**Product**
A SMIF load port for 200 mm wafers: a loader that stands at a process tool, opens a sealed pod in clean air and hands its cassette to the tool, and later takes it back.

**Who needs it**
Chip plants whose older tools accept only open cassettes. Wafers must not meet room air on the way in.

**Must fit**
- Pods to SEMI E19.4, 200 mm: port door 271.68 x 262.12 mm, guide opening 292.96 x 283.42 mm. A loaded pod weighs up to 6 kg.
- Cassettes of 25 wafers, 203 mm high, up to 4 kg, with an end flange 225 mm wide and 5 mm thick on top.
- Open cassettes set down by hand, without a pod.
- Tool stage 900 mm above the floor. The cassette's centre goes at least 300 mm past the loader's front face.
- Tool opening 400 mm wide, centred on the cassette, 850 to 1300 mm above the floor. It must never stand open to the room.
- Tool signals: serial line, plus eight inputs and eight outputs.

**Targets**
- Pod seat for loading no higher than 1150 mm
- Plan size, parked and shut: 700 mm toward the tool, 650 mm across
- Mass up to 110 kg; one person rolls it up and docks it
- One transfer within 90 s
- ISO class 3 air at the wafers
- No moving part may injure a finger at the port
- After a power cut or an emergency stop, nothing drops

**Conditions**
- Cleanroom, 18 to 26 °C, wiped down regularly
- Mains of 100 to 240 V only; no compressed air or vacuum

**Business**
- 100 a year
- Premium product: cleanliness and reliability come before cost
- Made by a precision machine builder. No money for moulds or casting tools; assembly is by hand.

The designer's answer:

**From the operator's hands to the tool's stage**

Two distances shape this machine: the stage height of 900 mm and the reach of 300 mm. The pod's door carries the cassette, so I lower both together into a clean chamber under the port and grip the cassette there by its top flange.

The simplest layout is a fixed chamber whose arm lifts the cassette to stage height. From the underside of a hanging cassette to the top of my gripper is 239 mm, and the port plate with its cover takes 20 mm. Even with the port at the allowed 1150 mm, the cassette's underside gets no higher than 1150 - 20 - 239 = 891 mm, which is below the stage. So the whole chamber rises, port and arm included. The port can then sit at a comfortable 1050 mm. A hanging cassette starts at 656 mm, and a lift of 275 mm brings it to 931 mm, 31 mm above the stage.

The tool's opening has to stay covered throughout. A clear shield rides with the chamber, from 241 to 1380 mm when down and from 516 to 1655 mm when up. Both positions cover 850 to 1300 mm, and the only way through is the chamber's own passage.

**Lifting 50 kg from one side**

I estimate 50 kg moving with a pod on top, or 500 N. A narrow cabinet on the service side holds a 12 mm aluminium bulkhead with two size 15 rails, 160 mm apart. The weight at the port's centre hangs about 230 mm out from the screw and 176 mm to one side. With two carriages 160 mm apart on each rail, each sees 500 x 230 / 160 / 2 = 360 N of pull and 500 x 176 / 160 / 2 = 275 N sideways; at full reach the cassette alone adds 40 x 497 / 160 / 2 = 62 N. That is light work for this size, which is rated for about 11 kN. A second column on the far side would remove the overhang, but it needs another screw kept in step. I stay with one, and run two gussets up the bulkhead to 635 mm, past the raised lower carriages.

Without compressed air the drive is electric. A self-locking lead screw would need no brake, but at 30 % efficiency the motor's 0.45 N m, geared 24:40 onto a 5 mm lead, lifts only about 280 N, and a finer lead would be slower. A ball screw at 90 % lifts 850 N. It can run back, so a spring-applied brake of 1 N m sits on the screw itself, where a broken belt cannot bypass it. The load asks for 500 x 0.005 / 2π = 0.4 N m.

**Reaching into the tool**

A single sliding beam is the obvious arm. With its front bearing 61 mm behind the loader's face at full reach and 184 mm between bearings, it must be 300 + 61 + 184 = 545 mm long. Drawn back until its tip lies over the port's centre, 189 mm behind the face, it makes the loader 734 mm deep. The limit is 700 mm.

I therefore use a two-stage telescope. A screw moves the beam 320 mm, and wire cords round two sheaves move the slide another 320 mm along it. The gripper parks beside the descending door and swings out 90 degrees. The cassette's centre ends 308 mm past the front face.

The cassette hangs 171 mm to one side of the beam, so twist matters more than bending. On a stainless beam of 12 x 36 mm, 40 N x 171 mm over a free length of 261 mm gives about 0.25 mm of droop at the cassette, before play in the rails. Aluminium would give nearly three times that. The slide bar is aluminium, and its 54 mm between front carriage and pivot add another 0.25 mm or so.

Two PEEK lips reach 5.5 mm under the flange. At 20 N each, a lip 34 mm wide and 3 mm thick sees about 2 MPa. A worm drive for the swing and a fine screw for the jaws hold without power.

**Opening the pod**

Eight posts guide the pod, three pins locate it, and two motor-driven blades hold it down. Two pins on a hub turn 86 degrees to unlock its door. The port door then drops 420 mm on two rails, driven by a self-locking screw of 2 mm lead. An open cassette stands on an adapter 14 mm above the port; lowered, its top lies at 847 mm, 4 mm below the open jaws, so the gripper can swing over it.

With an open cassette there is no pod to close the port while its door is down. A guard does it: a closed box of clear 3 mm PET over the whole cassette, 8 mm clear of its top. The two blades reach through slots in its walls and hold it down. The controller lowers the door only when a sensor sees a pod or the guard and both blades have turned shut, and it opens them only when the door is up again. Cassette, adapter and guard weigh about 4 + 1.9 + 1.6 = 7.5 kg, 1.5 kg more than a pod. That makes 515 N on the lift, which can raise 850 N.

The door's screw can't be pushed back, so a caught finger would stay caught. The screw's upper end therefore has a 2 mm hexagon socket, under a soft plug in the port. With the emergency stop pressed, a key turned to the left lowers the door 2 mm a turn. Even against the motor's peak of 260 N this takes less than 260 x 0.002 / 2π / 0.3 = 0.28 N m. The key isn't in the parts list yet; it must be added, and kept at the machine.

The standard leaves a gap of 0.38 mm round the port door. I don't chase that through a stack of tolerances: the door's M4 screws pass 4.8 mm holes, and the door is centred with feeler strips before they are tightened.

Two fans push air through a ULPA filter, across the cassette and out through the shield. At 70 m³/h through a face of 140 x 310 mm, that is 0.45 m/s. A third fan draws air down past the door's screw and rails. Swing gears, jaws, chain and the cords' upper runs lie in a case or in troughs that catch their wear.

**A hundred a year without moulds**

At this volume everything comes from stock. Most structural pieces are milled from 6061 plate and bar and anodised; large pockets get 10 mm corners so that a stout cutter can clear them. The cabinet's covers and the chamber's linings are 304 sheet, mostly 1.5 mm, laser-cut and folded, with an inside radius of one thickness and reliefs where folds meet. Pins, guide posts and hubs are turned from 303. Acetal and PEEK go where plain parts slide or grip the cassette. The hood is hot-bent acrylic and the shield is dissipative polycarbonate.

I buy rails, screws, motors, brake, bearings, drag chains, fans, filter, sensors, locks and safety gear.

Assembly runs upward: base and bulkhead, lift, mains gear, then the deck with its column and door lift. The arm follows, then port plate and port door, filter and fans, hood and shield. Controller, covers and service door come last, before the adapter and its guard.

**What holds, and what is still open**

- Pod interface: door and guide sizes met. I have assumed the places of the registration and latch pins; they must be held against the standard before release. So must the height of the pod's own door: if it carries the cassette 18 mm or more above the port, the lowered cassette meets the open jaws.
- Open cassettes: met, with the adapter.
- Stage and reach: met, 931 mm available and 308 mm past the face.
- Tool opening: met at both ends of the lift, with a pod on the port or with the guard locked down over an open cassette; the shield with its trims is 458 mm wide. Without the guard, only the outflow of clean air would keep the room out while the port door is down. With it there remain a gap of 0.5 mm under its walls and the blades' two slots of 26 x 6 mm, through which clean air flows out. The guard costs the operator a step.
- Tool signals: met, through a 9-pin and a 25-pin socket.
- Pod seat: met, 1050 mm.
- Plan size: met, 633 x 546 mm over screw heads, trims and docking brackets.
- Mass: I estimate 85 to 97 kg, with adapter, guard and wiring at the upper end. That is under 110 kg; to be weighed.
- Rolling and docking by one person: to be tried. A docking pin and two brackets line it up, but the four wheels are fixed, so it rolls straight toward the tool and doesn't steer. If one person can't line it up, one pair must become swivel castors.
- Transfer time: the strokes at their rated speeds add up to about 36 s, including the arm's return. Met, with room for ramps and checks.
- ISO class 3: to be tested. The beam's troughs are open on top and have no extraction, so particles must be counted at full reach.
- Fingers: not yet met. The door's drive can push with 170 N, and 260 N at its peak. Four light beams under the opening turn the door back, but through the controller and not the safety relay. The locked guard keeps fingers out and the screw's socket frees one that is caught, but neither stops a door that moves in an open port. Safety switches must cut the door's motor unless a pod or the guard is locked down. How they tell a locked pod from blades that have shut on nothing, and how they cut this motor alone, has to be worked out, and it needs a risk assessment before release, which must also cover the latch pins, the blades and the lift with its peak of 1750 N. The model doesn't have these switches yet.
- Nothing drops: met. The lift's brake holds 1 N m against 0.41 N m with the guard on, and the screws of door and jaws, at 30 % efficiency, can't run back.
- Mains only: met. The supply takes 100 to 240 V, and lift, brake, door and fans together draw 2.8 + 0.4 + 1.7 + 1.1 = 6.0 A of its 8.8 A.
- Room temperature: the electrics' warming at 26 °C is to be tested.
- Wiping: to be tested, with dilute alcohol on metal and only deionised water on the clear sheets.
- Cost: not costed.

Two more weaknesses stay open. The gripper has no mechanical give: I estimate that its pivot yields at about 125 N, against 40 N in work, so a touch sensor has to stop the door or the lift in time. Both can push harder than that, so the gripper needs a sprung mount with a switch of its own, which stops them if the sensor fails. And the hood has no hatch, so a filter change starts with eight screws; the buyer must be asked whether that will do.

design.py (build123d, millimetres) builds the pieces and their assembly, and ends with product, the parts list, where each made piece names the folder of its shop programs. Its other words: bodies: what moves as one, the first standing still; joins: how the copies of a body hold; joints: a tree, each at 0 in the pose drawn; stops: copies that meet at the end of a range; couples: gears, screws, belts and cables; springs: their two ends; cables: drawn only; order: each copy with the way it comes from, and how far; show: about six seconds of the product at work; carries: the load of its use; yearly: how many are made in a year; spec: the ratings, loads, sizes and flows of such a product; drives: what moves each axis; tools: tool points with their payload; unit: two parts of one bought reducer or screw; harnesses: wires and cables with their ends, holds and runs, cut to length. Part 1 of 11:

FILE: design.py
"""SMIF load port for 200 mm wafers: a wheeled base, a lifting clean chamber, a port with its door lift, and a telescopic cassette arm."""

import functools
import math

from build123d import *


# Places count from the floor under the port's centre: +x toward the tool, -y the service side. A pair is a span, (from, to).
UP, DOWN, TOOL, REAR, FAR, NEAR = (Vector(way) for way in ((0, 0, 1), (0, 0, -1), (1, 0, 0), (-1, 0, 0), (0, 1, 0), (0, -1, 0)))
SIDES = (1, -1)
CUT = Mode.SUBTRACT
SHEET, THIN = 1.5, 1.2  # stainless sheet; the inside radius of a bend is one thickness

# Base and plinth
BASE_Z = (140, 152)
BASE_WINDOWS_X, BASE_WINDOW_Y = ((-235, -70), (-50, 110)), (-85, 80)  # they let cooling air up to the electrics
BASE_POCKETS = [((-425, -355), (-255, -135)), ((-340, -297), (-190, -100)), ((-270, -228), (-245, -105)), ((-218, -134), (-198, -172)), ((-124, -82), (-245, -105)),
                ((-54, 30), (-248, -142)), ((40, 122), (-190, -142)), ((-228, -105), (104, 146)), ((-93, 30), (104, 146))]  # from below, between ribs
BASE_POCKET_DEPTH, POCKET_R = 8, 10
GRILLE_RIM, GRILLE_T, GRILLE_SLOT = 14, 1.5, (70, 6)
FACE_X, PLINTH_Y, FAR_Y = 156, -272, 170  # outer faces of the base
PLINTH_Z, PLINTH_END, PLINTH_SEAM = (45, 136.5), -344, -157
SILL_T, SILL_Z = 10, (48, BASE_Z[0])
FRONT_SILL_X = (134.5, FACE_X - SHEET)
SILL_WINDOWS_X, SILL_WINDOW_Z, FRONT_WINDOWS_Y, FRONT_WINDOW_Z = ((-205, -110), (-90, 5)), (80, 118), ((-220, -75), (-35, 80), (120, 156)), (78, 122)
WHEEL_D, WHEEL_W, WHEEL_HUB, AXLE_D = 80, 32, 40, 12
AXLE_Z, AXLE_L = WHEEL_D / 2, WHEEL_HUB + 1
AXLES = [(-324, -228, -1), (63, -228, -1), (-262, 126, 1), (63, 126, 1)]  # x, y of the block's face, side
AXLE_BLOCK, AXLE_BLOCK_Z = (40, 25), (25, BASE_Z[0])
FEET_X, FEET_Y = 144.5, (-204, 138)
DOCK_STOPS_Y, DOCK_STOP_Z, DOCK_PIN = (-221, 110), 72, (-55, 56)
DOCK_X, DOCK_Z, DOCK_TONGUE_Z, DOCK_REACH, DOCK_T = (99, 142), (42, 92), (42, 72), 51, 4
DOCK_SLOT_L, DOCK_SLOT_OUT, DOCK_PIN_D, DOCK_PIN_L, DOCK_PIN_CONE = 22, 33, 8, 33, 5
DOCK_PIN_SEAT = (FRONT_SILL_X[1] - 6, FRONT_SILL_X[1])  # the shank sits in the sill, which keeps a knock off the thread

# Fixed covers
COVER_Z, PANEL_TOP = (137, 972), 450
END_X, REAR_X, RETURN_X, RIM = -442, -313, -182, 9
END_CORNER_Y, REAR_CORNER_Y, COVER_SEAM_Y = -124, -64, -44
DOOR_X, DOOR_Y, FOLD_Z, SLOPE_Y = (-431, 162), -280, 922, -226
SLOPE = Vector(0, SLOPE_Y - DOOR_Y, COVER_Z[1] - FOLD_Z).normalized()
SLOPE_OUT = TOOL.cross(SLOPE)
NOTCH_GAP, DOOR_RETURN_Y, DOOR_RETURN_Z = 3.5, -220, 768
COVER_PATH = [(RETURN_X, FAR_Y), (REAR_X, FAR_Y), (REAR_X, REAR_CORNER_Y), (END_X, END_CORNER_Y), (END_X, DOOR_Y)]
HINGE, HINGE_Z, HINGE_L, HINGE_D, DOOR_SWING = (158.5, -274.5), (222, 692), 25, 7, 167
HINGE_POST_X, HINGE_POST_Y, HINGE_POST_TOP = (139.5, FACE_X - SHEET), (-277, -262), 718
LOCK_X, LOCK_Z, LOCK_D, LOCK_CAM = -310, (401, 814), 19, 30
CAM_RAMP = (5, 1.8)  # it rides up behind the bulkhead, and draws the door in
STOP_X, STOP_UP_SLOPE, STOP_HOLE, STOP_TRAVEL = -391, 26, 16, 4
BLOCK_X, BLOCK_Y, BLOCK_Z, BLOCK_FLARE = (-291, -61), (-271.5, -216), (895, COVER_Z[1]), 27
BLOCK_PATH = [(BLOCK_X[0] - BLOCK_FLARE, BLOCK_Y[1]), (BLOCK_X[0], BLOCK_Y[0]), (BLOCK_X[1], BLOCK_Y[0]), (BLOCK_X[1] + BLOCK_FLARE, BLOCK_Y[1])]
LEVEL, PLUG, PLUG_D, PLUG_HOLE = (-275, -245), (-77, -245), 25, 19
HANDLE_X, HANDLE_Y, HANDLE_Z, HANDLE_PITCH, HANDLE_DROP, HANDLE_D = -177, -287, 964, 120, 32, 9
GRIP_D, GRIP_L, LUG = 12, 88, 14
LOOP_X, KEY_X, KEY_Z, KEY_LEAN = -224, -219.4, 867, 20
TUBE, TUBE_D, TUBE_Z = (-293, 155), 18, (BASE_Z[1] - 8, 1099)
CAP_X, CAP_Y, CAP_Z = (REAR_X + RIM + 0.5, -218), (140, FAR_Y - SHEET), (COVER_Z[1] - 10, COVER_Z[1])
STAY_Z, STAY_LAP = (845, 880), 20
STRIP, HOOK_Y, HOOK_BACK = (8, 30), (-250, -246), 10
DOOR_BUFFER, DOOR_BUFFER_X = (19, 9.6), -276  # the locks draw the door against them
VENT_Y, VENT_Z, VENT = (-5, 45, 95), range(670, 931, 20), (40, 6)  # air intake
GUIDE_STRIP, GUIDE_STRIPS_MID = (330, 15, 5), -20  # inside the front panel's top edge they guide the skirt, and close the gap to it
PANEL_LUG_SIZE, PANEL_TAB, PANEL_TAB_Z = (11, 4, 16), (30, 20), 420  # the panel's top is screwed to the hinge post at one end, and caught behind the rear cover at the other

# Lift
LIFT, LIFT_LEAD = 275, 5
LIFT_X, LIFT_SCREW_Y, LIFT_SCREW_Z = -176, -233, (221, 621)
JOURNAL_L, LOCK_NUT, LOCK_THREAD_L, PULLEY_SEAT_L, CIRCLIP_GROOVE = 34, (22, 8), 10, 15, (9.6, 1.1)  # ends of the screw for supports BK12 and BF12
BULK_X, BULK_Y, BULK_Z = (LIFT_X - 113, LIFT_X + 113), (-270, -258), (BASE_Z[1], COVER_Z[1] - 2 * SHEET)
GUSSETS_X, GUSSET_T, GUSSET_END, GUSSET_KNEE, GUSSET_TOP = (BULK_X[0] + 5, BULK_X[1] - 5), 10, -100, (-214, 365), 635  # as ribs they rise past the raised lower blocks
CAM_NOTCH = (8, 54)  # the lower lock's tongue turns in it
LIFT_RAILS_X, LIFT_RAIL_Z, LIFT_BLOCKS_Z = (LIFT_X - 80, LIFT_X + 80), (230, 810), (290, 450)
SHOULDER_W, SHOULDER_H = 8, 2.5  # each rail is pushed against a shoulder of the bulkhead
BULK_WINDOW_W, BULK_WINDOWS_Z, NIPPLE_SLOT = 90, ((300, 535), (665, 885)), (30, 233)  # the nut's grease nipple runs in the lower window
DOWEL, BULK_DOWELS = (6, 20), [(LIFT_X + side * 72, (BULK_Y[0] + BULK_Y[1]) / 2) for side in SIDES]
DOWEL_SLOT = (2, 0.05)  # longer and wider than its dowel: the round hole beside it locates, the slot only aligns
CARRIAGE_X, CARRIAGE_Y, CARRIAGE_Z = (LIFT_X - 100, LIFT_X + 100), (-212, -200), (250, 488)
CARRIAGE_WINDOW_W, CARRIAGE_WINDOW_Z, WINDOW_R = 70, (315, 455), 15
SHOE_Y, SHOE_Z = (-230, CARRIAGE_Y[0]), (268, 472)
NUT_BRACKET_W, NUT_BRACKET_Y, NUT_BRACKET_Z = 84, (-255, CARRIAGE_Y[0]), (250, 285)
CHEEKS_X, CHEEK_T, CHEEK_END = (LIFT_X - 54, LIFT_X + 54), 12, 80
CHEEK_HEEL, CHEEK_FOOT_Z, CHEEK_CHORD = 28, 310, 26
CHEEK_WINDOW_Y, CHEEK_WINDOW_Z = (-168, 30), 345
DECK_DOWELS = [(x, -115) for x in CHEEKS_X]
BUFFER_W, BUFFER_L, BUFFER_H, BUFFER_X, BUFFER_WASHER = 24, 40, 14, LIFT_X + 43, (6.4, 18, 1.6)
BUFFERS_Z = (NUT_BRACKET_Z[0] - BUFFER_L / 2, NUT_BRACKET_Z[1] + LIFT + BUFFER_L / 2)
BELT_PITCH, BELT_W, BELT_CENTRES, MOTOR_TEETH, SCREW_TEETH, PULLEY_Z = 3, 9, 101.7, 24, 40, 156
BRAKE_D, BRAKE_L, BRAKE_PCD, BRAKE_DISC, BRAKE_ARMATURE, BRAKE_HUB = 56, 29, 48, (40.5, 5), 3, (14, 10)  # it holds the screw itself: 1 N m against 0.4 from the load
BRAKE_PLATE_Z, BRAKE_SHAFT_D, BRAKE_KEY, KEYWAY_DEPTH = (BASE_Z[0] - 3, BASE_Z[0]), 8, (2, 8), 1.2  # key DIN 6885 A
BELT_WAY_D, BRAKE_WAY = 34, (-108, -185)  # holes in the base: a new belt passes round the screw's end, and the brake's leads come up
LIFT_MOTOR, MOTOR_PLATE, MOTOR_PLATE_Z = (LIFT_X, LIFT_SCREW_Y + BELT_CENTRES), (92, 70), (177, 183)
SPACER_PITCH, SPACER_H, TENSION_SLOT = (76, 50), MOTOR_PLATE_Z[0] - BASE_Z[1], 11
CHAIN_X, CHAIN_Y, CHAIN_Z, CHAIN_R, CHAIN_PITCH, CHAIN_LINKS = -269.5, 0, 400, 38, 26, 6  # it hangs in a loop from its fixed end
CHAIN_INSIDE, CHAIN_OUTSIDE = (15, 30), (19, 41)
CHAIN_POST_Y, CHAIN_CARRIER_Y, CHAIN_TIE_Z = (CHAIN_Y, CHAIN_Y + 8), (-105, -95), CHAIN_Z + CHAIN_PITCH + 9
CHAIN_CARRIER_Z = (358, CHAIN_TIE_Z + 7)
SENSOR_X, SENSOR_Y, SENSORS_Z = LIFT_RAILS_X[0] - 17.8, -242, (LIFT_BLOCKS_Z[0] - 18, LIFT_BLOCKS_Z[1] + LIFT + 18)  # they see the rail blocks
SWITCH_PLATE_X, SWITCH_PLATE_Z = (BULK_X[0] - 3, BULK_X[0]), (640, 758)
INTERLOCK, INTERLOCK_Y, INTERLOCK_Z = (26, 36, 13), (-263, -234), 682  # the magnet on the door, and its switch
TAB_X = (-310.5, -306.5)

# Electrics
PARTITION_Y, PARTITION_Z, PARTITION_T = -214.5, (300, 885), 3
SUPPLY, SUPPLY_AT = (215, 115, 30), (25, 440)
BAY_X, BAY_Z, BAY_WAY = 126, (PANEL_TOP - 5, DOOR_RETURN_Z - 3), (-250, 555)  # a wall shuts the electrics off from the open channel in which the door's wires flex
BOARD, BOARD_AT, BOARD_T, STANDOFF = (140, 240), (22, 730), 1.6, 8
GEAR_X, GEAR_Y, GEAR_TOP, DIN_Z = (-50, 130), -145, 320, 225
CHAMBER_BOARD, CHAMBER_BOARD_Z, COLUMN_BUSH_Y, COLUMN_BUSH_Z = (220, 70), 551, 128.5, 575
TRUNK_X, DOOR_WIRES_Z, TIE_MOUNT, LUG_T, WASHER_T = 116, 850, (12, 4), 0.8, 0.5
END_CLIP, BREAKER, SAFETY_RELAY, CONTACTOR, TERMINAL = (6, 44, 35), (36, 85, 76), (22.5, 100, 115), (45, 58, 64), (5.2, 48, 49)  # width, height, depth
FEED_TERMINALS, EARTH_TERMINALS = 4, 3
DIN_ROW = [END_CLIP, BREAKER, SAFETY_RELAY, CONTACTOR, *[TERMINAL] * (FEED_TERMINALS + EARTH_TERMINALS), END_CLIP]
SOCKETS_Z, INLET_Y, PARALLEL_Y, SERIAL_Y = 210, 115, 70, 40
INLET, PARALLEL, SERIAL = (28, 48, 67), (11.4, 40.6, 47), (11.4, 18.6, 25)  # cut-out, and pitch of the screws: IEC 60320 C14 module, D-sub 25, D-sub 9
INLET_L, SOCKET_L, SUB_PITCH = 30, 8, (2.77, 2.84)
SOCKET_X, SOCKET_WINDOW_Y, SOCKET_WINDOW_H, SOCKET_LAP, SOCKET_FOOT = REAR_X + 2, (30, 134), 82, 8, 18  # the sockets stand on the base, and the rear cover comes off over them
SOCKETS = [(INLET_Y, INLET), (PARALLEL_Y, PARALLEL), (SERIAL_Y, SERIAL)]
SCREWLOCK, SCREWLOCK_THREAD, SCREWLOCK_NUT = (4.75, 5, 8), (2.84, 0.635), 1.6  # across flats, height, stud; 4-40 UNC, as on D-sub plugs to IEC 60807-3

# Chamber
FLOOR_Z, WALL_X, WALL_Y, OPEN_X = 510, -162, 155, 179
DECK_X, DECK_Y, DECK_Z = (-240, OPEN_X), (-205, 163), (498.5, FLOOR_Z - SHEET)
DECK_WINDOWS_X, DECK_WINDOWS_Y, DECK_NOTCH_Y = ((-100, 10), (30, 128)), ((-150, -35), (-15, 95)), 125
SKIRT_X, SKIRT_Z, SKIRT_T, SKIRT_LIP, SKIRT_CORNER = (-211, 149), (157, DECK_Z[0]), 1, 18, 30
SKIRT_HEM, SKIRT_RETURN, SKIRT_KNEE_Z = 14, (16, 45), 320  # flanges stiffen its lower edge; a return at each end widens upward and bears under the deck
BACK_X = (-213.5, -209.5)
POST_X, POST_Y, COLUMN_Z = (BACK_X[1], WALL_X - SHEET), (138, 150), (DECK_Z[1], 1030)
SMALL_DOWEL, SMALL_DOWEL_HOLES, POST_DOWELS = (4, 12), 16, [(-192.5, side * sum(POST_Y) / 2) for side in SIDES]  # in deck and port plate they set the door's rails parallel
SLOT_Y, CROSS_BAR_W, CROSS_BAR_H = (94, 108), 180, 16
SLOT_BLOCK_X, SLOT_BLOCK_Y, SLOT_BLOCK_Z, SLOT_BLOCK_BORES = (WALL_X, -148), (91, 125), (FLOOR_Z, 535), (7, 15)  # diameter, pitch
CORNER_X, CORNER_Y = (167, OPEN_X), (WALL_Y + SHEET, 174.5)
FILTER_W, FILTER_Z, FILTER_FLANGE, GASKET_FREE, GASKET_T = 170, (648, 988), 15, 3, 2  # the foam is squeezed by a third
FILTER_FACE = (FILTER_W - 2 * FILTER_FLANGE, FILTER_Z[1] - FILTER_Z[0] - 2 * FILTER_FLANGE)
MESH, MESH_STRAND, MESH_X, PLEATS, PLEAT_H, PAPER_T = (10, 20), 1.6, (47, 47.8), 35, 45, 0.4
FOOT_STRIP_H, THRESHOLD_X, SIDE_STRIP_X, SIDE_STRIP_Y = 14, (153, OPEN_X), (-160, 152), (145, WALL_Y - 2)
BAFFLE_T, BAFFLE_LAP, BAFFLE_GAP = 1, 18, 1  # below and above the arm, baffles part the clean chamber from the fans' intake
EXHAUST, EXHAUST_FAN = (-184, 0), (60, 25, 50)  # a fan under the deck draws air in at the wall's slots and down past the door's screw and rails
EXHAUST_X, EXHAUST_W, EXHAUST_Z = (-203, -175), 56, (540, 640)  # its windows in the cross bar and in the centre panel's returns
FAN_BOX_X, FAN_BOX_W, FAN_BOX_Z = (-288, BACK_X[0] - GASKET_T), 250, (610, 1010)
FAN, FAN_T, FAN_PITCH, FANS_Z = 120, 38, 105, (745, 885)
FAN_SLOTS, FAN_SLOT_W, FAN_BOX_LIP = range(-48, 49, 8), 6, 19
BOX_STUDS_Y, BOX_STUD_D, BOX_NOTCH = (-70, 70), 5, 1  # the box's lip drops behind the heads of two studs, and the latches hold its top
TOGGLE_X, TOGGLE_Y, CATCH_Z = -262, 102, 1022
ANGLE_X, ANGLE_LEG, ANGLE_T = (-283, -223), 38, 3
HOOD_T, HOOD_Z, HOOD_BRACKET_Y, HOOD_FRONT = 5, (490, 1039), 97, (155, -175)
HOOD_BRACKET = (19, 24, 8)
HOOD_SCREWS_X, HOOD_WASHER = (LIFT_X - 30, LIFT_X + 30, 163), (4.3, 9, 0.8)  # reached through the bulkhead's window and beside the hinge
HOOD_PATH = [(-216, 136), (-300, 136), (-300, -78), (-421, -136), (-421, DECK_Y[0] - HOOD_T), (173, DECK_Y[0] - HOOD_T)]
FRAME_X, FRAME_Y, FRAME_Z, MOUTH_Y, MOUTH_Z = (OPEN_X, 183), (-222, 175), (492, 1013), (-207, 148), (512, 1003)
SHIELD_X, SHIELD_Y, SHIELD_Z = (FRAME_X[1], 187), (-233, 221), (243, 1378)
SHIELD_ROWS = (538, 755, 972)  # screws at its sides
PASS_Y, PASS_Z, TRIM_W, TRIM_WALL = (-190, 141), (636, 1002), 12, 2  # the opening takes the whole gripper
UPRIGHT_X, UPRIGHTS_Y, UPRIGHT_W, UPRIGHT_TOP = (168, SHIELD_X[0]), (-150, 156), 18, 1360
HEEL_X, HEEL_Y, HEEL_H, HEEL_R = 132, (154.5, 165), 12, 6.5  # each upright has a heel on its side bar

# Port
PORT_Z = 1050
PORT_DOOR, PORT_DOOR_R, PORT_GAP, GUIDE_OPENING = (271.68, 262.12), 13.08, 0.38, (292.96, 283.42)  # SEMI E19.4, 200 mm
PORT_X, PORT_W, PORT_SKIRT_Z, PORT_SKIRT_END = (-215, 168), 308, 1013, -169
PLATE_X, PLATE_W, PLATE_Z = (PORT_X[0] + SHEET, PORT_X[1]), PORT_W - 2 * SHEET, (COLUMN_Z[1], PORT_Z - SHEET)
GUIDE_D, GUIDE_H, GUIDE_CONE, GUIDE_ALONG, GUIDE_ACROSS = 14, 24, 5, 117, 111
GUIDE_X, GUIDE_Y = ((size + GUIDE_D) / 2 for size in GUIDE_OPENING)
GUIDES = [(a * x, b * y) for x, y in ((GUIDE_X, GUIDE_ACROSS), (GUIDE_ALONG, GUIDE_Y)) for b in SIDES for a in SIDES]
SIDE_BAR_X, SIDE_BAR_Y, SIDE_BAR_Z = (-168, 150), (PLATE_W / 2, 164.5), (1021, HOOD_Z[1])
FRONT_BAR_Y, FRONT_BAR_Z, BAR_SCREW_Z, BEAM_HOLE = (-213, 176), (1014, HOOD_Z[1]), 1034.5, (110, 1021)
HOLD_X, HOLD_W, HOLD_H, HOLD_AXIS, HOLD_MOTOR_Z = (-167, -153), 70, 25, (-160, -13), 1061
BLADE_Z, BLADE_W, BLADE_L, BLADE_PLAY = (1066.5, 1070.5), 8, 23, 0.3  # it floats on its shaft, and the slot takes a pull on the pod
BLADE_HEEL, BLADE_SLOT = 3.5, 32.4  # the slot's floor stops it open, the slot's end shut; the encoder counts the turn between them
READER_X, READER_W = (-186, HOLD_X[0]), 50
ANTENNA, ANTENNA_BAY, ANTENNA_Z = (10, 36, 2), (13, 44), 1040  # it lies in the reader cover, above the metal and 10 clear of the bay's floor
KEYPAD_X, KEYPAD_W, KEYPAD_Z = (-244, PORT_X[0]), 110, (1028, PORT_Z)
KEYS_X, KEYS_Y, KEY_SIZE, KEY_H, KEY_TRAVEL = -228, (33, 0, -33), 15.4, 9, 1
KEY_BOARD, KEY_BOARD_Z, KEY_LAMP = (20, 86), PORT_Z - KEY_H, (5.6, 5.6)
WIRE_WAY, WAY_X, WAY_Y, KEYPAD_WAY_Y, RISER = 6, 144, 139, 12, (-205.5, 130)  # grooves under the plate, and a corner of the column, take the wires
DUCT, DUCT_Z = (8, 20), (COLUMN_BUSH_Z + 12, COLUMN_Z[1] - 5)
LIGHT_BEAM = (110, 147)  # crosses under the opening, and sees a wafer that stands out of the cassette
EDGE_BEAMS, EDGE_SENSOR_X = (131, 126), 153  # four more beams run under the opening's edges; a finger in one turns the closing door back
SHELL_EYE, GUARD_EYE, PORT_EYE_D, PORT_EYE_Z = (143, -60), (41, 146), 5.5, 1044  # sensors look up through the plate at a pod's shell and at the guard's bar
PORT_EYE_POCKET, WAY_END = ((-6, 31), (-4.5, 4.5)), -100

# Open-cassette adapter and its guard
ADAPTER, ADAPTER_R, ADAPTER_Z, TABLE, TABLE_Z, TABLE_CORNER = (271, 260), 14, (PORT_Z, 1059), (254, 242), (1059, 1064), 4
ADAPTER_POCKETS_X, ADAPTER_POCKET_Y, ADAPTER_POCKET_DEPTH = ((-118, -20), (-8, 90)), (70, 112), 5
NEST_Z, NEST_BEVEL, TONGUE_T, TONGUE_BEVEL, H_BAR = (TABLE_Z[1], 1071), 4, 2.5, 1.5, (5, 11)  # the cassette's H-bar drops between the two tongues
REAR_NEST_X, REAR_NEST_W, FRONT_NEST_X, FRONT_NEST_W = (-84, -23), 104, (40, 102), 90
BAY_W, BAY_END, HORN_X, HORN_Y, NEST_SHOULDER = 110, (-90, 64), (-113, -76), (80, 97), (-59, 68)
PEGS, CASSETTE_BUTTON, TABLE_HOLES = [(-131, -25), (-25, -125.5)], (30, 61), [(-97, side * 76) for side in SIDES]
PEG_D, PEG_H, BUTTON_D, BUTTON_H = 5.5, 4, 9, 6  # a cassette presses the button flush
COLLAR_D, COLLAR_Z, STEM_D, STEM_Z = 11, (1061, 1062.5), 6, PORT_Z + BUTTON_H + 0.3  # the button's collar is caught under the plate
BUTTON_SPRING, SPRING_SEAT_Z = {"wire": 0.4, "outer": 8.5, "active_coils": 3, "free_length": 14}, 1051.5  # 0.6 to 1.5 N
CORNER_PAD_L, CORNER_PAD_W, CORNER_PAD_T = 19, 7, 0.5
CASSETTE_H = 203  # 25 slots for 200 mm wafers
GUARD_X, GUARD_Y, GUARD_Z, GUARD_T, GUARD_TOP = (-146, 146), 140, (PORT_Z + 0.5, TABLE_Z[1] + CASSETTE_H + 8), 3, (304, 300)  # it closes over the whole cassette; its top overhangs as a grip
GUARD_SLOT = (-19, 7), (1065.5, 1071.5)  # in the rear wall, and turned about in the front one: the hold-down blades reach through and lock the guard
GUARD_BAR_L, GUARD_BAR_Y, GUARD_BAR_Z = 260, (GUARD_Y, 159), (PORT_Z, 1070)
GUARD_LAND = 5  # the bar bears on the posts only over this height, so it lifts off without jamming

# Port door and its lift
DOOR_LIFT, DOOR_LEAD, LATCH_TURN = 420, 2, 86
PORT_DOOR_Z, PAN, PAN_Z, PAN_LIP, LATCH_PLATE_Z = (1035, PORT_Z), (170, 136), (985, 1035), 15, (1014, 1017)
DOOR_POCKETS_X, DOOR_POCKET_Y, DOOR_POCKET_DEPTH = ((-126, -20), (-12, 94)), (70, 92), 11
HUB_D, HUB_HEAD, HUB_TAIL_D, LATCH_PIN_Y, LATCH_BEARING_Z = 40, 4, 16, 16, 1035.5
HUB_NECK_D, HUB_BORE_L, LATCH_PIN_D, LATCH_PLATE_X, LATCH_PLATE_W = 27.6, 13, 4, (-32, 28), 60
FLAG_R, FLAG_Z = 24.5, 1022.7  # the latch sensors see the head of the hub's clamp screw
LATCH_PIN_L, LATCH_SLOT_W, LATCH_SLOT_DEPTH, HUB_WAY_D, LATCH_LAG = 12, 4.2, 6.3, 30, 6  # the pins' tails run in two arcs in the door, whose ends stop the hub; each sensor lies past its stop
EYE_D, EYE_Z, EYE_POCKET = 6.5, 1044.5, ((-6, 6), (-31, 5))  # the pod sensor reaches 2.5 above the door: it sees a pod, or the stem of the pressed cassette button
DOOR_TIE_X, DOOR_TIE_Z, TIE_SHIM_T = (-158, -150), (960, 1020), 1  # it takes the near arm's load across to the screw; its shim is chosen to fill the gap between the arms
DOOR_SCREW_HOLE = 4.8  # the door is centred in the port with feeler strips before its screws are tightened
RELEASE_KEY, RELEASE_D = 2, 6  # through a plugged hole in the port, a hexagon key turns the door's screw by hand
REGISTRATION, PIN_D, PIN_L, PIN_H = [(105, 80), (105, -80), (-115, 30)], 6, 16, 6  # the places of these pins and the latch's are assumed
PIN_PRESS = 0.02  # the pins are ground to s6, in reamed holes
DOOR_SEAL, DOOR_SEAL_R, SEAL_D, SEAL_WALL, SEAL_GROOVE = (259, 244), 12, 3, 0.4, (3.6, 2.6)  # traps the dirt between the two doors
DOOR_SCREW, DOOR_SCREW_L, DOOR_RAIL_Z, DOOR_BLOCKS_Z, DOOR_BEARING_Z = (-186, 114), 540, (512, 1028), (957, 1009), 1031
RUNNER_X, RUNNER_Y, RUNNER_Z = (-200, -172), (105, 125), (939, COLUMN_Z[1])
DOOR_ARM_Y, DOOR_ARM_X = (97, RUNNER_Y[0]), (-132, 45)
DOOR_ARM_KNEE_Z, DOOR_WAY_X, DOOR_WAY_Z = 1003, -60, 1018
DOOR_SENSORS_Z = (DOOR_BLOCKS_Z[0] - DOOR_LIFT - 9, DOOR_BLOCKS_Z[1] + 9)  # they see the rail blocks
DOOR_RIBBON_Y, DOOR_RIBBON_Z = -115, (750, 945)  # its fixed and its moving end; the loop hangs below them

ARM_X, ARM_Y, ARM_Z, ARM_END_T = (-408, 160), (-195, -POST_Y[1]), (712, 900), 6
ARM_HOLE, ARM_HOLES_Y, ARM_HOLES_Z = 4, -159, (735, 777)  # beside the front plate's lower screws
ARM_END_SCREWS_Z = ((*ARM_HOLES_Z, 843), (*ARM_HOLES_Z, 797, 843))
TRACK_Y, STAGE, REACH_LEAD = -171, 320, 8
SPINE_X, SPINE_Y, SPINE_Z = (ARM_X[0] + ARM_END_T, ARM_X[1] - ARM_END_T), (-156, ARM_Y[1]), (ARM_Z[0], 855)
SPINE_STEP = (-150, 849)  # from here on it is lower, and the jaws swing over it
BED_Y, BED_Z, BED_RAIL_X, BED_BLOCKS_X = (-181, SPINE_Y[0]), (756, 768), (-399, 151), (-376, -192)
FOOT_X, FOOT_W, FOOT_Z = (SPINE_X[0], SPINE_X[1] - STAGE), 27, (781, 786)
BEAM_X, BEAM_W, BEAM_Z, BEAM_RAIL_X, BEAM_BLOCKS_X = (-398, 151), 12, (FOOT_Z[1], 822), (-325, 143), (-305, -197)
SLIDE_X, SLIDE_W, SLIDE_Z = (-322, -131), 24, (832, 844)
REACH_SCREW, REACH_SCREW_L, REACH_BRACKET_X, REACH_BEARING_X = (-174.5, 734), 380, (-350, -342), (24, 34)
LEAD_JOURNAL_L, REACH_JOURNAL_PLAY = 10, 0.03  # the screw's plain end slips into its bearing, so no press force goes through the motor
DRIVER_X, DRIVER_Y = (-330, -306), (-190, -185.5)
SHEAVES_X, SHEAVE_Y, SHEAVE_Z, SHEAVE_R, CORD_D = (-384, 136), -163, 806, 11, 0.8
FIXED_ANCHOR_X, ANCHORS_APART, ANCHOR_SLOT, SLIDE_ANCHOR_X, SLIDE_ANCHOR_Y = (100, 118), 36, 6, (-283, -265), (SHEAVE_Y - 1.5, -159)
CORD_HOLE, CORD_STOP, ANCHOR_LUG = 1.5, (3, 4), 4  # a sleeve is crimped on each end of a cord, and bears on the anchor
ARM_CHAIN_Y, ARM_CHAIN_BEND, ARM_CHAIN_R, ARM_CHAIN_PITCH, ARM_CHAIN_LINKS = -182.5, (-375, 809), 10, 10, (39, 13)  # its bend keeps pace with the beam
ARM_CHAIN_INSIDE, ARM_CHAIN_OUTSIDE, CHAIN_TAB, TAB_TIE, TAB_HOLE = (5, 5), (8, 8.7), (21, 2.3), 6, 16
ARM_CHAIN_ENDS_X = [ARM_CHAIN_BEND[0] + links * ARM_CHAIN_PITCH for links in ARM_CHAIN_LINKS]
TRAY_Y, TRAY_Z, TRAY_T, GLIDE_X, GLIDE_Y, GLIDE_Z = (-189.5, -178), (794, 802), 1, (-369, BEAM_X[1]), (-188.5, TRACK_Y - BEAM_W / 2), (804.8, 814.8)
TROUGH_WALL, TROUGH_TOP, TROUGH_END, ARM_MOUTH_Y = 1.4, 831, BEAM_X[1] - 2, (-189.5, SPINE_Y[0])  # a trough on each side of the beam keeps the wear of rail, chain and cords
CORD_GUARD_X, CORD_GUARD_Y, CORD_GUARD_Z, SUMP_X, SUMP_Z = (-170, BEAM_X[1]), (TRACK_Y + BEAM_W / 2, -157), (804.5, 813.5), 122, (787, 793.5)  # the sump lies under the front sheave
STOP_PIN, STOP_PIN_SEAT = (4, 18), 9
TRAY_POSTS_X, TRAY_POST_Y, TRAY_POST_L, TRAY_TIES_Z = (ARM_CHAIN_ENDS_X[0] + TAB_HOLE, -390), (-192, TRAY_Y[1]), 18, (772, 785)
HANGER_X, HANGER_Y = (-238, -220), (-186.5, -178.5)
REACH_TARGET, SPINE_BUSHES = (BEAM_BLOCKS_X[0], -167), [(-235, 749), (-372, REACH_SCREW[1])]
PIVOT_X, GEAR_TEETH, GEAR_Z, SWING_BEARINGS_Z = -143, 30, (859, 865), (859, 884)
PIVOT_D, PIVOT_WAY, SLIDE_TIE = 18, 7, (PIVOT_X - 24, -180)  # the post's foot, and the height of its cross hole
PIVOT_BORE, WIRE_GUIDE, GUIDE_SPOUT, GUIDE_MOUTH_R = 5.5, (25, 2), (3.6, 5.2, 5), 2.5  # the guide turns with the gripper, so the wires lie still on it and only twist in the post
PINION_X, SADDLE_Z, BACKLASH = PIVOT_X - GEAR_TEETH, (868, 872), 0.08  # module 1
SADDLE_X, SADDLE_W, SADDLE_FOOT_T = [PINION_X + x for x in (-85, -44, -32, 14)], 35, 6  # heel, back and front of the leg, nose
SADDLE_DOWELS = [(PINION_X + x, TRACK_Y) for x in (-70, -39)]  # they set the gears' mesh
MOTOR_CAP_L, MOTOR_CAP_LAP, MOTOR_CAP_WALL, MOTOR_CAP_WAY = 36, 12, 1, 3.2  # it keeps the swing motor's brush dust in
MOTOR_CAP_FLOOR, MOTOR_CAP_DRILL = 3.5, 14
SWING_HUB_D, SWING_HUB_SEAT, SWING_HUB_BORE, SWING_HUB_PRESS, PIVOT_SHOULDER = 26, 23, 17, 0.03, (12.5, 2)
CASE_W, CASE_WALL, CASE_Z, CASE_FLOOR, CASE_FOOT = 35, 1.1, (856, 867.5), 857.5, (26, 16)  # it keeps the gears' wear from the wafers
SHELF, SHELF_CORNER, SHELF_TOP, STOP_BOSS = (-11.5, 34), 14, 859, (8, 5)  # from the pivot, along and across; it bears the swing's stops and sensors
SHELF_WAY_X = PIVOT_X + CASE_W / 2 + 4
DOG, DOG_R, DOG_Z, STOP_SCREW_Z, SENSOR_LAG = (6, 14), 30, 868, 871, 2  # each sensor lies past its stop, and sees only the last two degrees
GRIPPER_X, GRIPPER_W, GRIPPER_Z, CHANNEL_W, CHANNEL_Z = (PIVOT_X - 14, PIVOT_X + 298), 32, (874, 894), 20, 876
WEIR_T, WEIR_Z, SENSOR_WAY = 2, 878, (2.5, 11, 44)  # the jaws slide in a closed trough between two weirs; the wires' groove: size, offset, end
JAWS_X, JAW_GAP, JAW_TRAVEL, JAW_T, JAW_TIP_Z = PIVOT_X - TRACK_Y, 250, 12, 6, 851  # 1.5 before their stops the jaws close on a cassette's end flange of 225 x 5
JAW_LIP, JAW_NUT_L, JAW_PLAY = (7.5, 3, 1.5), 12, 0.1  # the lip: reach, height, lead-in; shut, the lips are 211 apart and clear the cassette's walls
JAW_GUIDE_L, JAW_ARM_Z, FINGER_X, FINGER_W, FINGER_Z = 30, (878.5, 883.5), (-3 - JAW_T, -3), 15, 867
TIP_W, TIP_BACK, TIP_H, TIP_NECK, TIP_ROOT, TIP_SCREW_Z = 34, 4, 22.5, (16, 17.5), -2, 19.5
JAW_MOTOR_X, JAW_SCREW_Z, JAW_NUT_AT, JAW_NUT_D, JAW_LEAD = PIVOT_X + 51, 889, 93, 7, 1
JAW_COLLAR, THRUST_BLOCK, THRUST_Z = (6.5, 4), (12, 26), 883  # the screw's collar runs in a block in the body's walls, and the motor floats endwise
COUPLING_D, COUPLING_SPAN, COUPLING_SCREWS_APART = 8, (3, 18), 7  # from the jaw motor's face; it goes on after the inner nut, against the end of the thread
COUPLING_DRILL = (2.8, 8)  # diameter and depth under the reamed bore for the motor's shaft
JAW_JOURNAL_D, JAW_JOURNAL_L, JAW_JOURNAL_FLAT = 2.5, 7, 2.25  # thinner than the thread's root, so the inner nut passes over it
PADS_APART, PAD_L, PAD_Z, PAD_WAY_Y = 140, 20, (865.5, GRIPPER_Z[0]), TRACK_Y + 5  # between lips and pads the flange is free for 6.5
GRIP_Z, SEAT_T, GRIPPER_EYES_Y = 862, 4, (TRACK_Y - 13, TRACK_Y + 13)  # one sensor sees the flange on the lips; the other sees its top half way up, and stops the door or the lift there
LID_X, LID_Z, LID_TAB = (PIVOT_X + 24, GRIPPER_X[1]), (GRIPPER_Z[1], 895), (13, 2.5)  # the wires are tied to the tab

# Catalogue sizes
PITCH = {3: 0.5, 4: 0.7, 5: 0.8, 6: 1, 8: 1.25, 10: 1.5}
CLEAR = {3: 3.4, 4: 4.5, 5: 5.5, 6: 6.6, 8: 9}
COUNTERBORE = {3: 6, 4: 8, 5: 9.5, 6: 11}
STUD_ENDS = {3: (6, 0.3, 1.2, 2.3), 5: (10, 0.5, 1.6, 3.8), 6: (12, 0.6, 2, 4.6), 8: (11, 0.8, 2.5, 6.2)}  # length, chamfer, width and diameter of the relief
NUTS = {3: (5.5, 2.4), 4: (7, 3.2), 8: (13, 6.8), 10: (16, 8.4)}  # across flats, height
HEADS = {  # standard; then for each thread the head's diameter and height, and its socket
    "Cap screw": ("ISO4762", {3: (5.5, 3, 2.5), 4: (7, 4, 3), 5: (8.5, 5, 4), 6: (10, 6, 5)}),
    "Button screw": ("ISO7380", {3: (5.7, 1.65, 2), 4: (7.6, 2.2, 2.5), 5: (9.5, 2.75, 3), 6: (10.5, 3.3, 4)}),
    "Flush screw": ("ISO10642", {3: (6.72, 1.86, 2), 4: (8.96, 2.48, 2.5), 5: (11.2, 3.1, 3), 6: (13.44, 3.72, 4)}),
    "Set screw": ("ISO4026", {3: (3, 0, 1.5), 4: (4, 0, 2), 5: (5, 0, 2.5)}),
}
CAP, BUTTON, FLUSH, GRUB = HEADS
RAILS = {  # width, height, waist, pitch of the holes, screw, counterbore and its depth
    15: (15, 15, 11, 60, 4, 7.5, 5.3), 12: (12, 8, 10, 25, 3, 6, 4.5), 9: (9, 6.5, 7.4, 20, 3, 6, 3.5)}
RAIL_BLOCKS = {  # height, gap under it, width, length, steel length, holes along and across, thread, depth
    15: (28, 4.3, 34, 61.4, 39.4, 26, 26, 4, 5), 12: (13, 3, 27, 34.7, 21.7, 15, 20, 3, 3.5), 9: (10, 2, 20, 40, 30, 16, 15, 3, 3)}
STEPPERS = {  # side, length, pitch of the holes, pilot and its height
    23: (56.4, 76, 47.14, 38.1, 1.6), 17: (42.3, 48, 31, 22, 2), 14: (35.2, 34, 26, 22, 2)}
BEARINGS = {625: (5, 16, 5), 6000: (10, 26, 8), 6800: (10, 19, 5), 6805: (25, 37, 7)}
WORM_HOLES = [(x, y, 0) for x in (8, -25) for y in (9, -9)]
WORM_BOX_X, WORM_TAGS, WORM_CAN_D, WORM_CAN_END = (-31.5, 14.5), (-70.5, 0, -12.5), 24.4, -62.5
WORM_SHAFT_D, MICRO_SHAFT_D, WORM_BOSS_HOLE, LEAD_NUT_HOLE = 6, 3, 10.2, 10.4
TIGHT, SNUG, SLIP = 0.012, 0.008, 0.01  # interference of pressed pins and bearing rings, and of inner rings on a k5 seat of 10; play on a g6 seat
BLOCK_NIPPLE, NUT_NIPPLE = (RAIL_BLOCKS[15][3] / 2, 0, 21), (0, -20, -5)
MICRO_L, MICRO_PIN, ENCODER_L = 29, 2, 16  # gearbox, can and encoder of a micro gear motor; length and pitch of its pins; a stepper's encoder
SENSOR_WAY_X = JAW_MOTOR_X - MICRO_L - 4  # the sensors' wires go down behind the jaw motor
FLAT_SENSOR, SLIM_SENSOR, SENSOR_HOLE, SENSOR_TAIL = 8, 4, 9, 16  # heights; from the active spot to the screw, and to the lead
BUSH, PIVOT_BUSH = (10, 7.6, 6.5), (5, 3.8, 5)  # hole, bore, length

# Plugs: the net on each pin
POWER_PINS, BUS_PINS, SERIAL_PINS = ("+24V", "VMOT", "GND"), ("CANH", "CANL", "GND"), ("TXD", "RXD", "GND")
TOOL_PINS = (*(f"IN{k}" for k in range(1, 9)), "IN_COMMON", "OUT_COMMON", *(f"OUT{k}" for k in range(1, 9)))
COILS = {axis: [f"{axis}_{end}" for end in ("B2", "B1", "A1", "A2")] for axis in ("LIFT", "DOOR", "REACH")}
ENCODERS = {axis: ["+5V", f"{axis}_CHA", f"{axis}_CHB", "GND"] for axis in COILS}
SENSOR_PINS = {net: ("VSENS", net, "GND") for net in ("LIFT_DOWN", "LIFT_UP", "DOOR_DOWN", "DOOR_UP", "REACH_HOME")}
FAN_PINS, BRAKE_PINS, BRAKE_COIL = [("GND", "VFAN", f"FAN{k}_SPEED") for k in (1, 2, 3)], ("VBRAKE", "BRAKE"), ("BRAKE_FEED", "BRAKE")
DOOR_PINS = ("LATCH_1", "LATCH_2", "GND", "VSENS", "LOCKED", "UNLOCKED", "POD")
ARM_PINS = ("JAW_1", "JAW_2", "SWING_1", "SWING_2", "GND", "VSENS", "PARKED", "SWUNG", "CASSETTE", "TOUCH", "+5V", "JAW_CHA")
RESET_PINS = ("CHECK2", "START")  # the safety relay's 24 V start loop, which an optocoupler keeps apart from the logic
MICRO_PINS = {motor: (f"{motor}_1", "GND", f"{motor}_CHA", "+5V", f"{motor}_2") for motor in ("JAW", "HOLD1", "HOLD2")}
KEYPAD_PINS = ("KEY1", "LAMP1", "KEY2", "LAMP2", "KEY3", "LAMP3", "GND")
TAG_PINS = ("TAG_DRIVE", "TAG_COIL")
PORT_PINS = ("HOLD1_1", "HOLD1_2", "HOLD2_1", "HOLD2_2", *KEYPAD_PINS, "PROTRUSION", *TAG_PINS, "+5V", "HOLD1_CHA", "HOLD2_CHA", "SHELL", "GUARD", "EDGE", "VSENS", "GND")


# Features. Those that add or cut act on the piece that is being built.

def mid(span):
    return (span[0] + span[1]) / 2


def size_of(span):
    return span[1] - span[0]


def about(centre, width):
    return centre - width / 2, centre + width / 2


def grown(span, by):
    return span[0] - by, span[1] + by


def grid(along, across, z=0):
    return [(a * along / 2, b * across / 2, z) for a in SIDES for b in SIDES]


def circle_of(d, angles, z=0):
    return [(d / 2 * math.cos(math.radians(a)), d / 2 * math.sin(math.radians(a)), z) for a in angles]


def facing(at, way, x_way=None):
    """The place whose z points along way."""
    return Plane(origin=at, z_dir=way, x_dir=x_way).location


def turned_about(x, y):
    return Pos(x, y) * Rot(0, 0, 180) * Pos(-x, -y)


def spots(places, points):
    return [(place * Pos(*point)).position for place in places for point in points]


def rect(u, v, r=0):
    return [(u[0], v[0], r), (u[1], v[0], r), (u[1], v[1], r), (u[0], v[1], r)]


def centred(sizes, r=0, at=(0, 0)):
    return rect(about(at[0], sizes[0]), about(at[1], sizes[1]), r)


def hexagon(flats):
    return [point[:2] for point in circle_of(flats / math.cos(math.pi / 6), range(0, 360, 60))]


def both_halves(half):
    """An outline that is symmetric about its first axis."""
    return half + [(u, -v, *r) for u, v, *r in reversed(half)]


def contour(corners):
    """A face through corners (u, v) or (u, v, radius)."""
    points, ends, edges = [Vector(c[0], c[1]) for c in corners], [], []
    for k, (corner, point) in enumerate(zip(corners, points)):
        if len(corner) < 3 or not corner[2]:
            ends.append((point, point))
            continue
        back, on = (points[k - 1] - point).normalized(), (points[(k + 1) % len(points)] - point).normalized()
        half, r = math.radians(back.get_angle(on)) / 2, corner[2]
        ends.append((point + back * (r / math.tan(half)), point + on * (r / math.tan(half))))
        edges.append(Edge.make_three_point_arc(ends[-1][0], point + (back + on).normalized() * (r / math.sin(half) - r), ends[-1][1]))
    edges += [Edge.make_line(a[1], b[0]) for a, b in zip(ends, ends[1:] + ends[:1]) if (a[1] - b[0]).length > 1e-6]
    return Face(Wire.combine(edges)[0])


def across(axis, at):
    """The sketch plane across an axis: (y, z) across x, (x, z) across y, (x, y) across z."""
    return {"x": Plane.YZ.offset(at), "y": Plane.XZ.offset(-at), "z": Plane.XY.offset(at)}[axis]


def pad(axis, span, faces, mode):
    extrude([across(axis, min(span)) * face for face in faces], abs(size_of(span)), dir={"x": TOOL, "y": FAR, "z": UP}[axis], mode=mode)


def prism(axis, span, *outlines, mode=Mode.ADD):
    pad(axis, span, [contour(corners) for corners in outlines], mode)


def block(x, y, z, r=0, mode=Mode.ADD):
    prism("z", z, rect(x, y, r), mode=mode)


def rod(axis, span, d, *centres, mode=Mode.ADD):
    pad(axis, span, [Pos(*centre[:2]) * Face(Wire.make_circle(d / 2)) for centre in centres or [(0, 0)]], mode)


def bore(axis, span, d, *centres):
    rod(axis, span, d, *centres, mode=CUT)


def flatted(span, d, flat, mode=Mode.ADD):
    """A D section along z; flat is measured across it, and faces +y."""
    pad("z", span, (Face(Wire.make_circle(d / 2)) - contour(rect((-d, d), (flat - d / 2, d)))).faces(), mode)


def groove(axis, span, width, *paths):
    """Slots with round ends along paths that run square to the axes."""
    legs = [[grown(sorted(ends), width / 2) for ends in zip(a, b)] for path in paths for a, b in zip(path, path[1:])]
    for u, v in legs:
        prism(axis, span, rect(u, v, width / 2), mode=CUT)


def dowel_slot(span, d, at):
    """An upright slot for a dowel; it points along x, at the other dowel of the pair."""
    long, wide = (d + more for more in DOWEL_SLOT)
    prism("z", span, centred((long, wide), wide / 2, at), mode=CUT)


def spun(profile):
    return Solid.revolve(Plane.XZ * contour(profile), 360, Axis.Z)


def turned(*profile, mode=Mode.ADD):
    """A profile of (radius, z) revolved about z."""
    add(spun(profile), mode=mode)


def inset(path, by):
    """The path moved to its left."""
    points = [Vector(*p[:2]) for p in path]
    lefts = [UP.cross((b - a).normalized()) for a, b in zip(points, points[1:])]
    moved = [p + (a + b) * (by / (1 + a.dot(b))) for p, a, b in zip(points, lefts[:1] + lefts, lefts + lefts[-1:])]
    return [(p.X, p.Y) for p in moved]


def bent(path, t):
    """The section of a sheet that lies to the left of the path, with a bend at each corner."""
    points = [Vector(*p) for p in path]
    left = [(b - a).cross(c - b).Z > 0 for a, b, c in zip(points, points[1:], points[2:])]
    face = [(*p, r) for p, r in zip(path, [0, *(2 * t if turn else t for turn in left), 0])]
    other = [(*p, r) for p, r in zip(inset(path, t), [0, *(t if turn else 2 * t for turn in left), 0])]
    return face + other[::-1]


def folded(axis, span, path, t=SHEET):
    prism(axis, span, bent(path, t))


def flange(start, end, way, back, width, t=SHEET, short=(0, 0), wings=(0, 0)):
    """A square flange on the outer edge from start to end; it points along way, and its sheet runs along back.
    The bend stops short of each end, which leaves a relief; wings carry the flat on to close a corner."""
    start, along = Vector(start), Vector(end) - Vector(start)
    length, along = along.length, along.normalized()

    def strip(corners, first, last, mode=Mode.ADD):
        extrude(Plane(origin=start + along * first, x_dir=way, z_dir=way.cross(back)) * contour(corners), last - first, dir=along, mode=mode)

    strip(rect((0, t), (0, 2 * t)), 0, length, CUT)
    strip(bent([(0, 3 * t), (0, 0), (width, 0)], t), short[0], length - short[1])
    if any(wings):
        strip(rect((2 * t, width), (0, t)), short[0] - wings[0], length - short[1] + wings[1])


def tapped_hole(d, depth, start=0):
    """A blind thread down from z = -start for a screw that goes depth into it: the tap runs 1.5 pitches on, the drill 2 more."""
    end, core = -start - depth - 1.5 * PITCH[d], (d - PITCH[d]) / 2
    return [(d / 2, -start), (d / 2, end), (core, end), (core, end - 2 * PITCH[d]), (0, end - 2 * PITCH[d])]

def stud_end(d):
    """The profile of a threaded end that points down from a shoulder at z = 0."""
    length, lead_in, relief, neck = STUD_ENDS[d]
    return [(0, -length), (d / 2 - lead_in, -length), (d / 2, lead_in - length), (d / 2, -relief), (neck / 2, -relief), (neck / 2, 0)]


def tap(d, depth, way, *mouths):
    hole = spun([(0, 0), *tapped_hole(d, depth)])
    add([facing(mouth, -way) * hole for mouth in mouths], mode=CUT)


def thread(d, start, end, male=False, pitch=None):
    return {"male": male, "d": d, "pitch": pitch or PITCH[d], "from": list(start), "to": list(end)}


def axial_thread(d, start, end, male=False, pitch=None):
    return thread(d, (0, 0, start), (0, 0, end), male, pitch)


def gear_face(teeth, module=1):
    """Involute teeth of 20 degrees, the first on +x."""
    r = module * teeth / 2
    base = r * math.cos(math.radians(20))
    involute = lambda radius: math.tan(math.acos(base / radius)) - math.acos(base / radius)
    half = lambda radius: (math.pi * module / 2 - BACKLASH) / (2 * r) + involute(r) - involute(max(radius, base))
    edges = []
    for k in range(teeth):
        at = lambda radius, side, n=k: Vector(radius, 0).rotate(Axis.Z, 360 * n / teeth + side * math.degrees(half(radius)))
        root, tip = r - 1.25 * module, r + module
        for side in SIDES:
            edges += [Edge.make_line(at(root, side), at(base, side)), Edge.make_three_point_arc(at(base, side), at(r, side), at(tip, side))]
        edges += [Edge.make_three_point_arc(at(tip, -1), at(tip, 0), at(tip, 1)), Edge.make_line(at(root, 1), at(root, -1, k + 1))]
    return Face(Wire.combine(edges)[0])


ZEROS = {}


def own_zero(make):
    """For a piece that is dimensioned from the machine's datums: its own origin is the low corner of its stock."""
    @functools.cache
    @functools.wraps(make)
    def piece():
        shape = make()
        ZEROS[make.__name__] = Vector(*(round(v, 2) for v in shape.bounding_box().min))
        with BuildPart() as zeroed:
            add(Pos(-ZEROS[make.__name__]) * shape)
        return zeroed.part
    return piece


def home(make):
    """That piece where it is dimensioned."""
    piece = make()
    return Pos(ZEROS[make.__name__]) * piece


SCREWS = {}  # piece: kind, thread, length, places


class Screws:
    """Like screws that are driven along way from the face points given, pass grip of clearance hole, and may sit sink deep in a counterbore.
    through: the thickness of the tapped piece, where the thread runs right through it."""

    def __init__(self, kind, d, length, way, grip, faces, sink=0, travel=0, through=0, clear=0, path=None):
        self.kind, self.d, self.length, self.grip, self.sink, self.through, self.clear = kind, d, length, grip - sink, sink, through, clear or CLEAR[d]
        self.places = [facing(Vector(face) + way * sink, -way) for face in faces]
        self.far_side = [facing(Vector(face) + way * grip, way) for face in faces]
        piece = f"{kind} M{d}x{length}"
        places = SCREWS.setdefault(piece, (kind, d, length, []))[3]
        self.copies = [f"{piece}-{len(places) + k + 1}" for k in range(len(self.places))]
        places += self.places
        self.step = {"put": self.copies, **({"path": path} if path else {"from": list(-way), "travel": travel or length + sink + 2})}

    def holes(self):
        head, high, _ = HEADS[self.kind][1][self.d]
        clear = self.clear / 2
        if self.kind == GRUB:
            end = self.sink - self.through if self.through else -self.length - 1
            profile = [(0, self.sink + 1), (self.d / 2, self.sink + 1), (self.d / 2, end), (0, end)]
        else:
            if self.kind == FLUSH:
                profile = [(0, 0), (head / 2, 0), (clear, clear - head / 2)]
            elif self.sink:
                profile = [(0, self.sink), (COUNTERBORE[self.d] / 2, self.sink), (COUNTERBORE[self.d] / 2, 0), (clear, 0)]
            else:
                profile = [(0, 0), (clear, 0)]
            right_through = [(self.d / 2, -self.grip), (self.d / 2, -self.grip - self.through), (0, -self.grip - self.through)]
            profile += [(clear, -self.grip), *(right_through if self.through else tapped_hole(self.d, self.length - self.grip, self.grip))]
        hole = spun(profile)
        return [place * hole for place in self.places]


def drill(*patterns):
    """Cuts what lies in this piece of each screw's counterbore, clearance hole and thread."""
    for pattern in patterns:
        add(pattern.holes(), mode=CUT)


def rail_holes(size, length):
    pitch = RAILS[size][3]
    count = int((length - 12) // pitch) + 1
    return [((k - (count - 1) / 2) * pitch, 0, RAILS[size][1]) for k in range(count)]


def rail_screws(size, span, places, way, length):
    return Screws(CAP, RAILS[size][4], length, way, RAILS[size][1], spots(places, rail_holes(size, size_of(span))), RAILS[size][6])


def block_holes(size, above=0):
    return grid(*RAIL_BLOCKS[size][5:7], RAIL_BLOCKS[size][0] + above)


def stepper_holes(size, z=0):
    return grid(STEPPERS[size][2], STEPPERS[size][2], z)


def sensor_screws(places, high, length, through=0, shim=0, slim_head=FLUSH):
    way = -Plane(places[0]).z_dir
    kind, sink = (CAP, 3.2) if high == FLAT_SENSOR else (slim_head, 0)
    return Screws(kind, 3, length, way, high + shim, spots(places, [(SENSOR_HOLE, 0, high)]), sink, through=through)


# Where the bought units sit
WHEELS_AT = [facing((x, y, AXLE_Z), FAR * side, TOOL) for x, y, side in AXLES]
LOCKS_AT = [facing((LOCK_X, DOOR_Y, z), NEAR, TOOL) for z in LOCK_Z]
STOP_AT = facing(Vector(STOP_X, DOOR_Y, FOLD_Z) + SLOPE * STOP_UP_SLOPE, SLOPE_OUT, TOOL)
LUGS_AT = [facing((x, BLOCK_Y[0], HANDLE_Z), NEAR, TOOL) for x in about(HANDLE_X, HANDLE_PITCH)]
GUIDE_STRIPS_AT = [facing((*at, PANEL_TOP - GUIDE_STRIP[1] / 2), way, way.cross(UP)) for at, way in (((FACE_X - SHEET, GUIDE_STRIPS_MID), REAR), ((GUIDE_STRIPS_MID + 5, FAR_Y - SHEET), NEAR))]
LIFT_RAILS_AT = [facing((x, BULK_Y[1], mid(LIFT_RAIL_Z)), FAR, UP) for x in LIFT_RAILS_X]
LIFT_BLOCKS_AT = [facing((x, BULK_Y[1], z), FAR, UP) for x in LIFT_RAILS_X for z in LIFT_BLOCKS_Z]
LIFT_SCREW_AT, LIFT_TOP_AT, LIFT_NUT_AT, SCREW_PULLEY_AT = (Pos(LIFT_X, LIFT_SCREW_Y, z) for z in (LIFT_SCREW_Z[0], LIFT_SCREW_Z[1] + 4, NUT_BRACKET_Z[0], PULLEY_Z))
LIFT_MOTOR_AT, MOTOR_PULLEY_AT = facing((*LIFT_MOTOR, MOTOR_PLATE_Z[1]), DOWN, REAR), Pos(*LIFT_MOTOR, PULLEY_Z)
BRAKE_AT, BASE_BUSH_AT = facing((LIFT_X, LIFT_SCREW_Y, BRAKE_PLATE_Z[0]), DOWN, TOOL), Pos(*BRAKE_WAY, BASE_Z[1])
BRAKE_PLUG = (GUSSETS_X[1] - GUSSET_T / 2 - 7, BRAKE_WAY[1] - 10, 235)
BRAKE_KEY_AT = BRAKE_AT * facing((0, BRAKE_SHAFT_D / 2 - KEYWAY_DEPTH, BRAKE_HUB[1] / 2), FAR, UP)
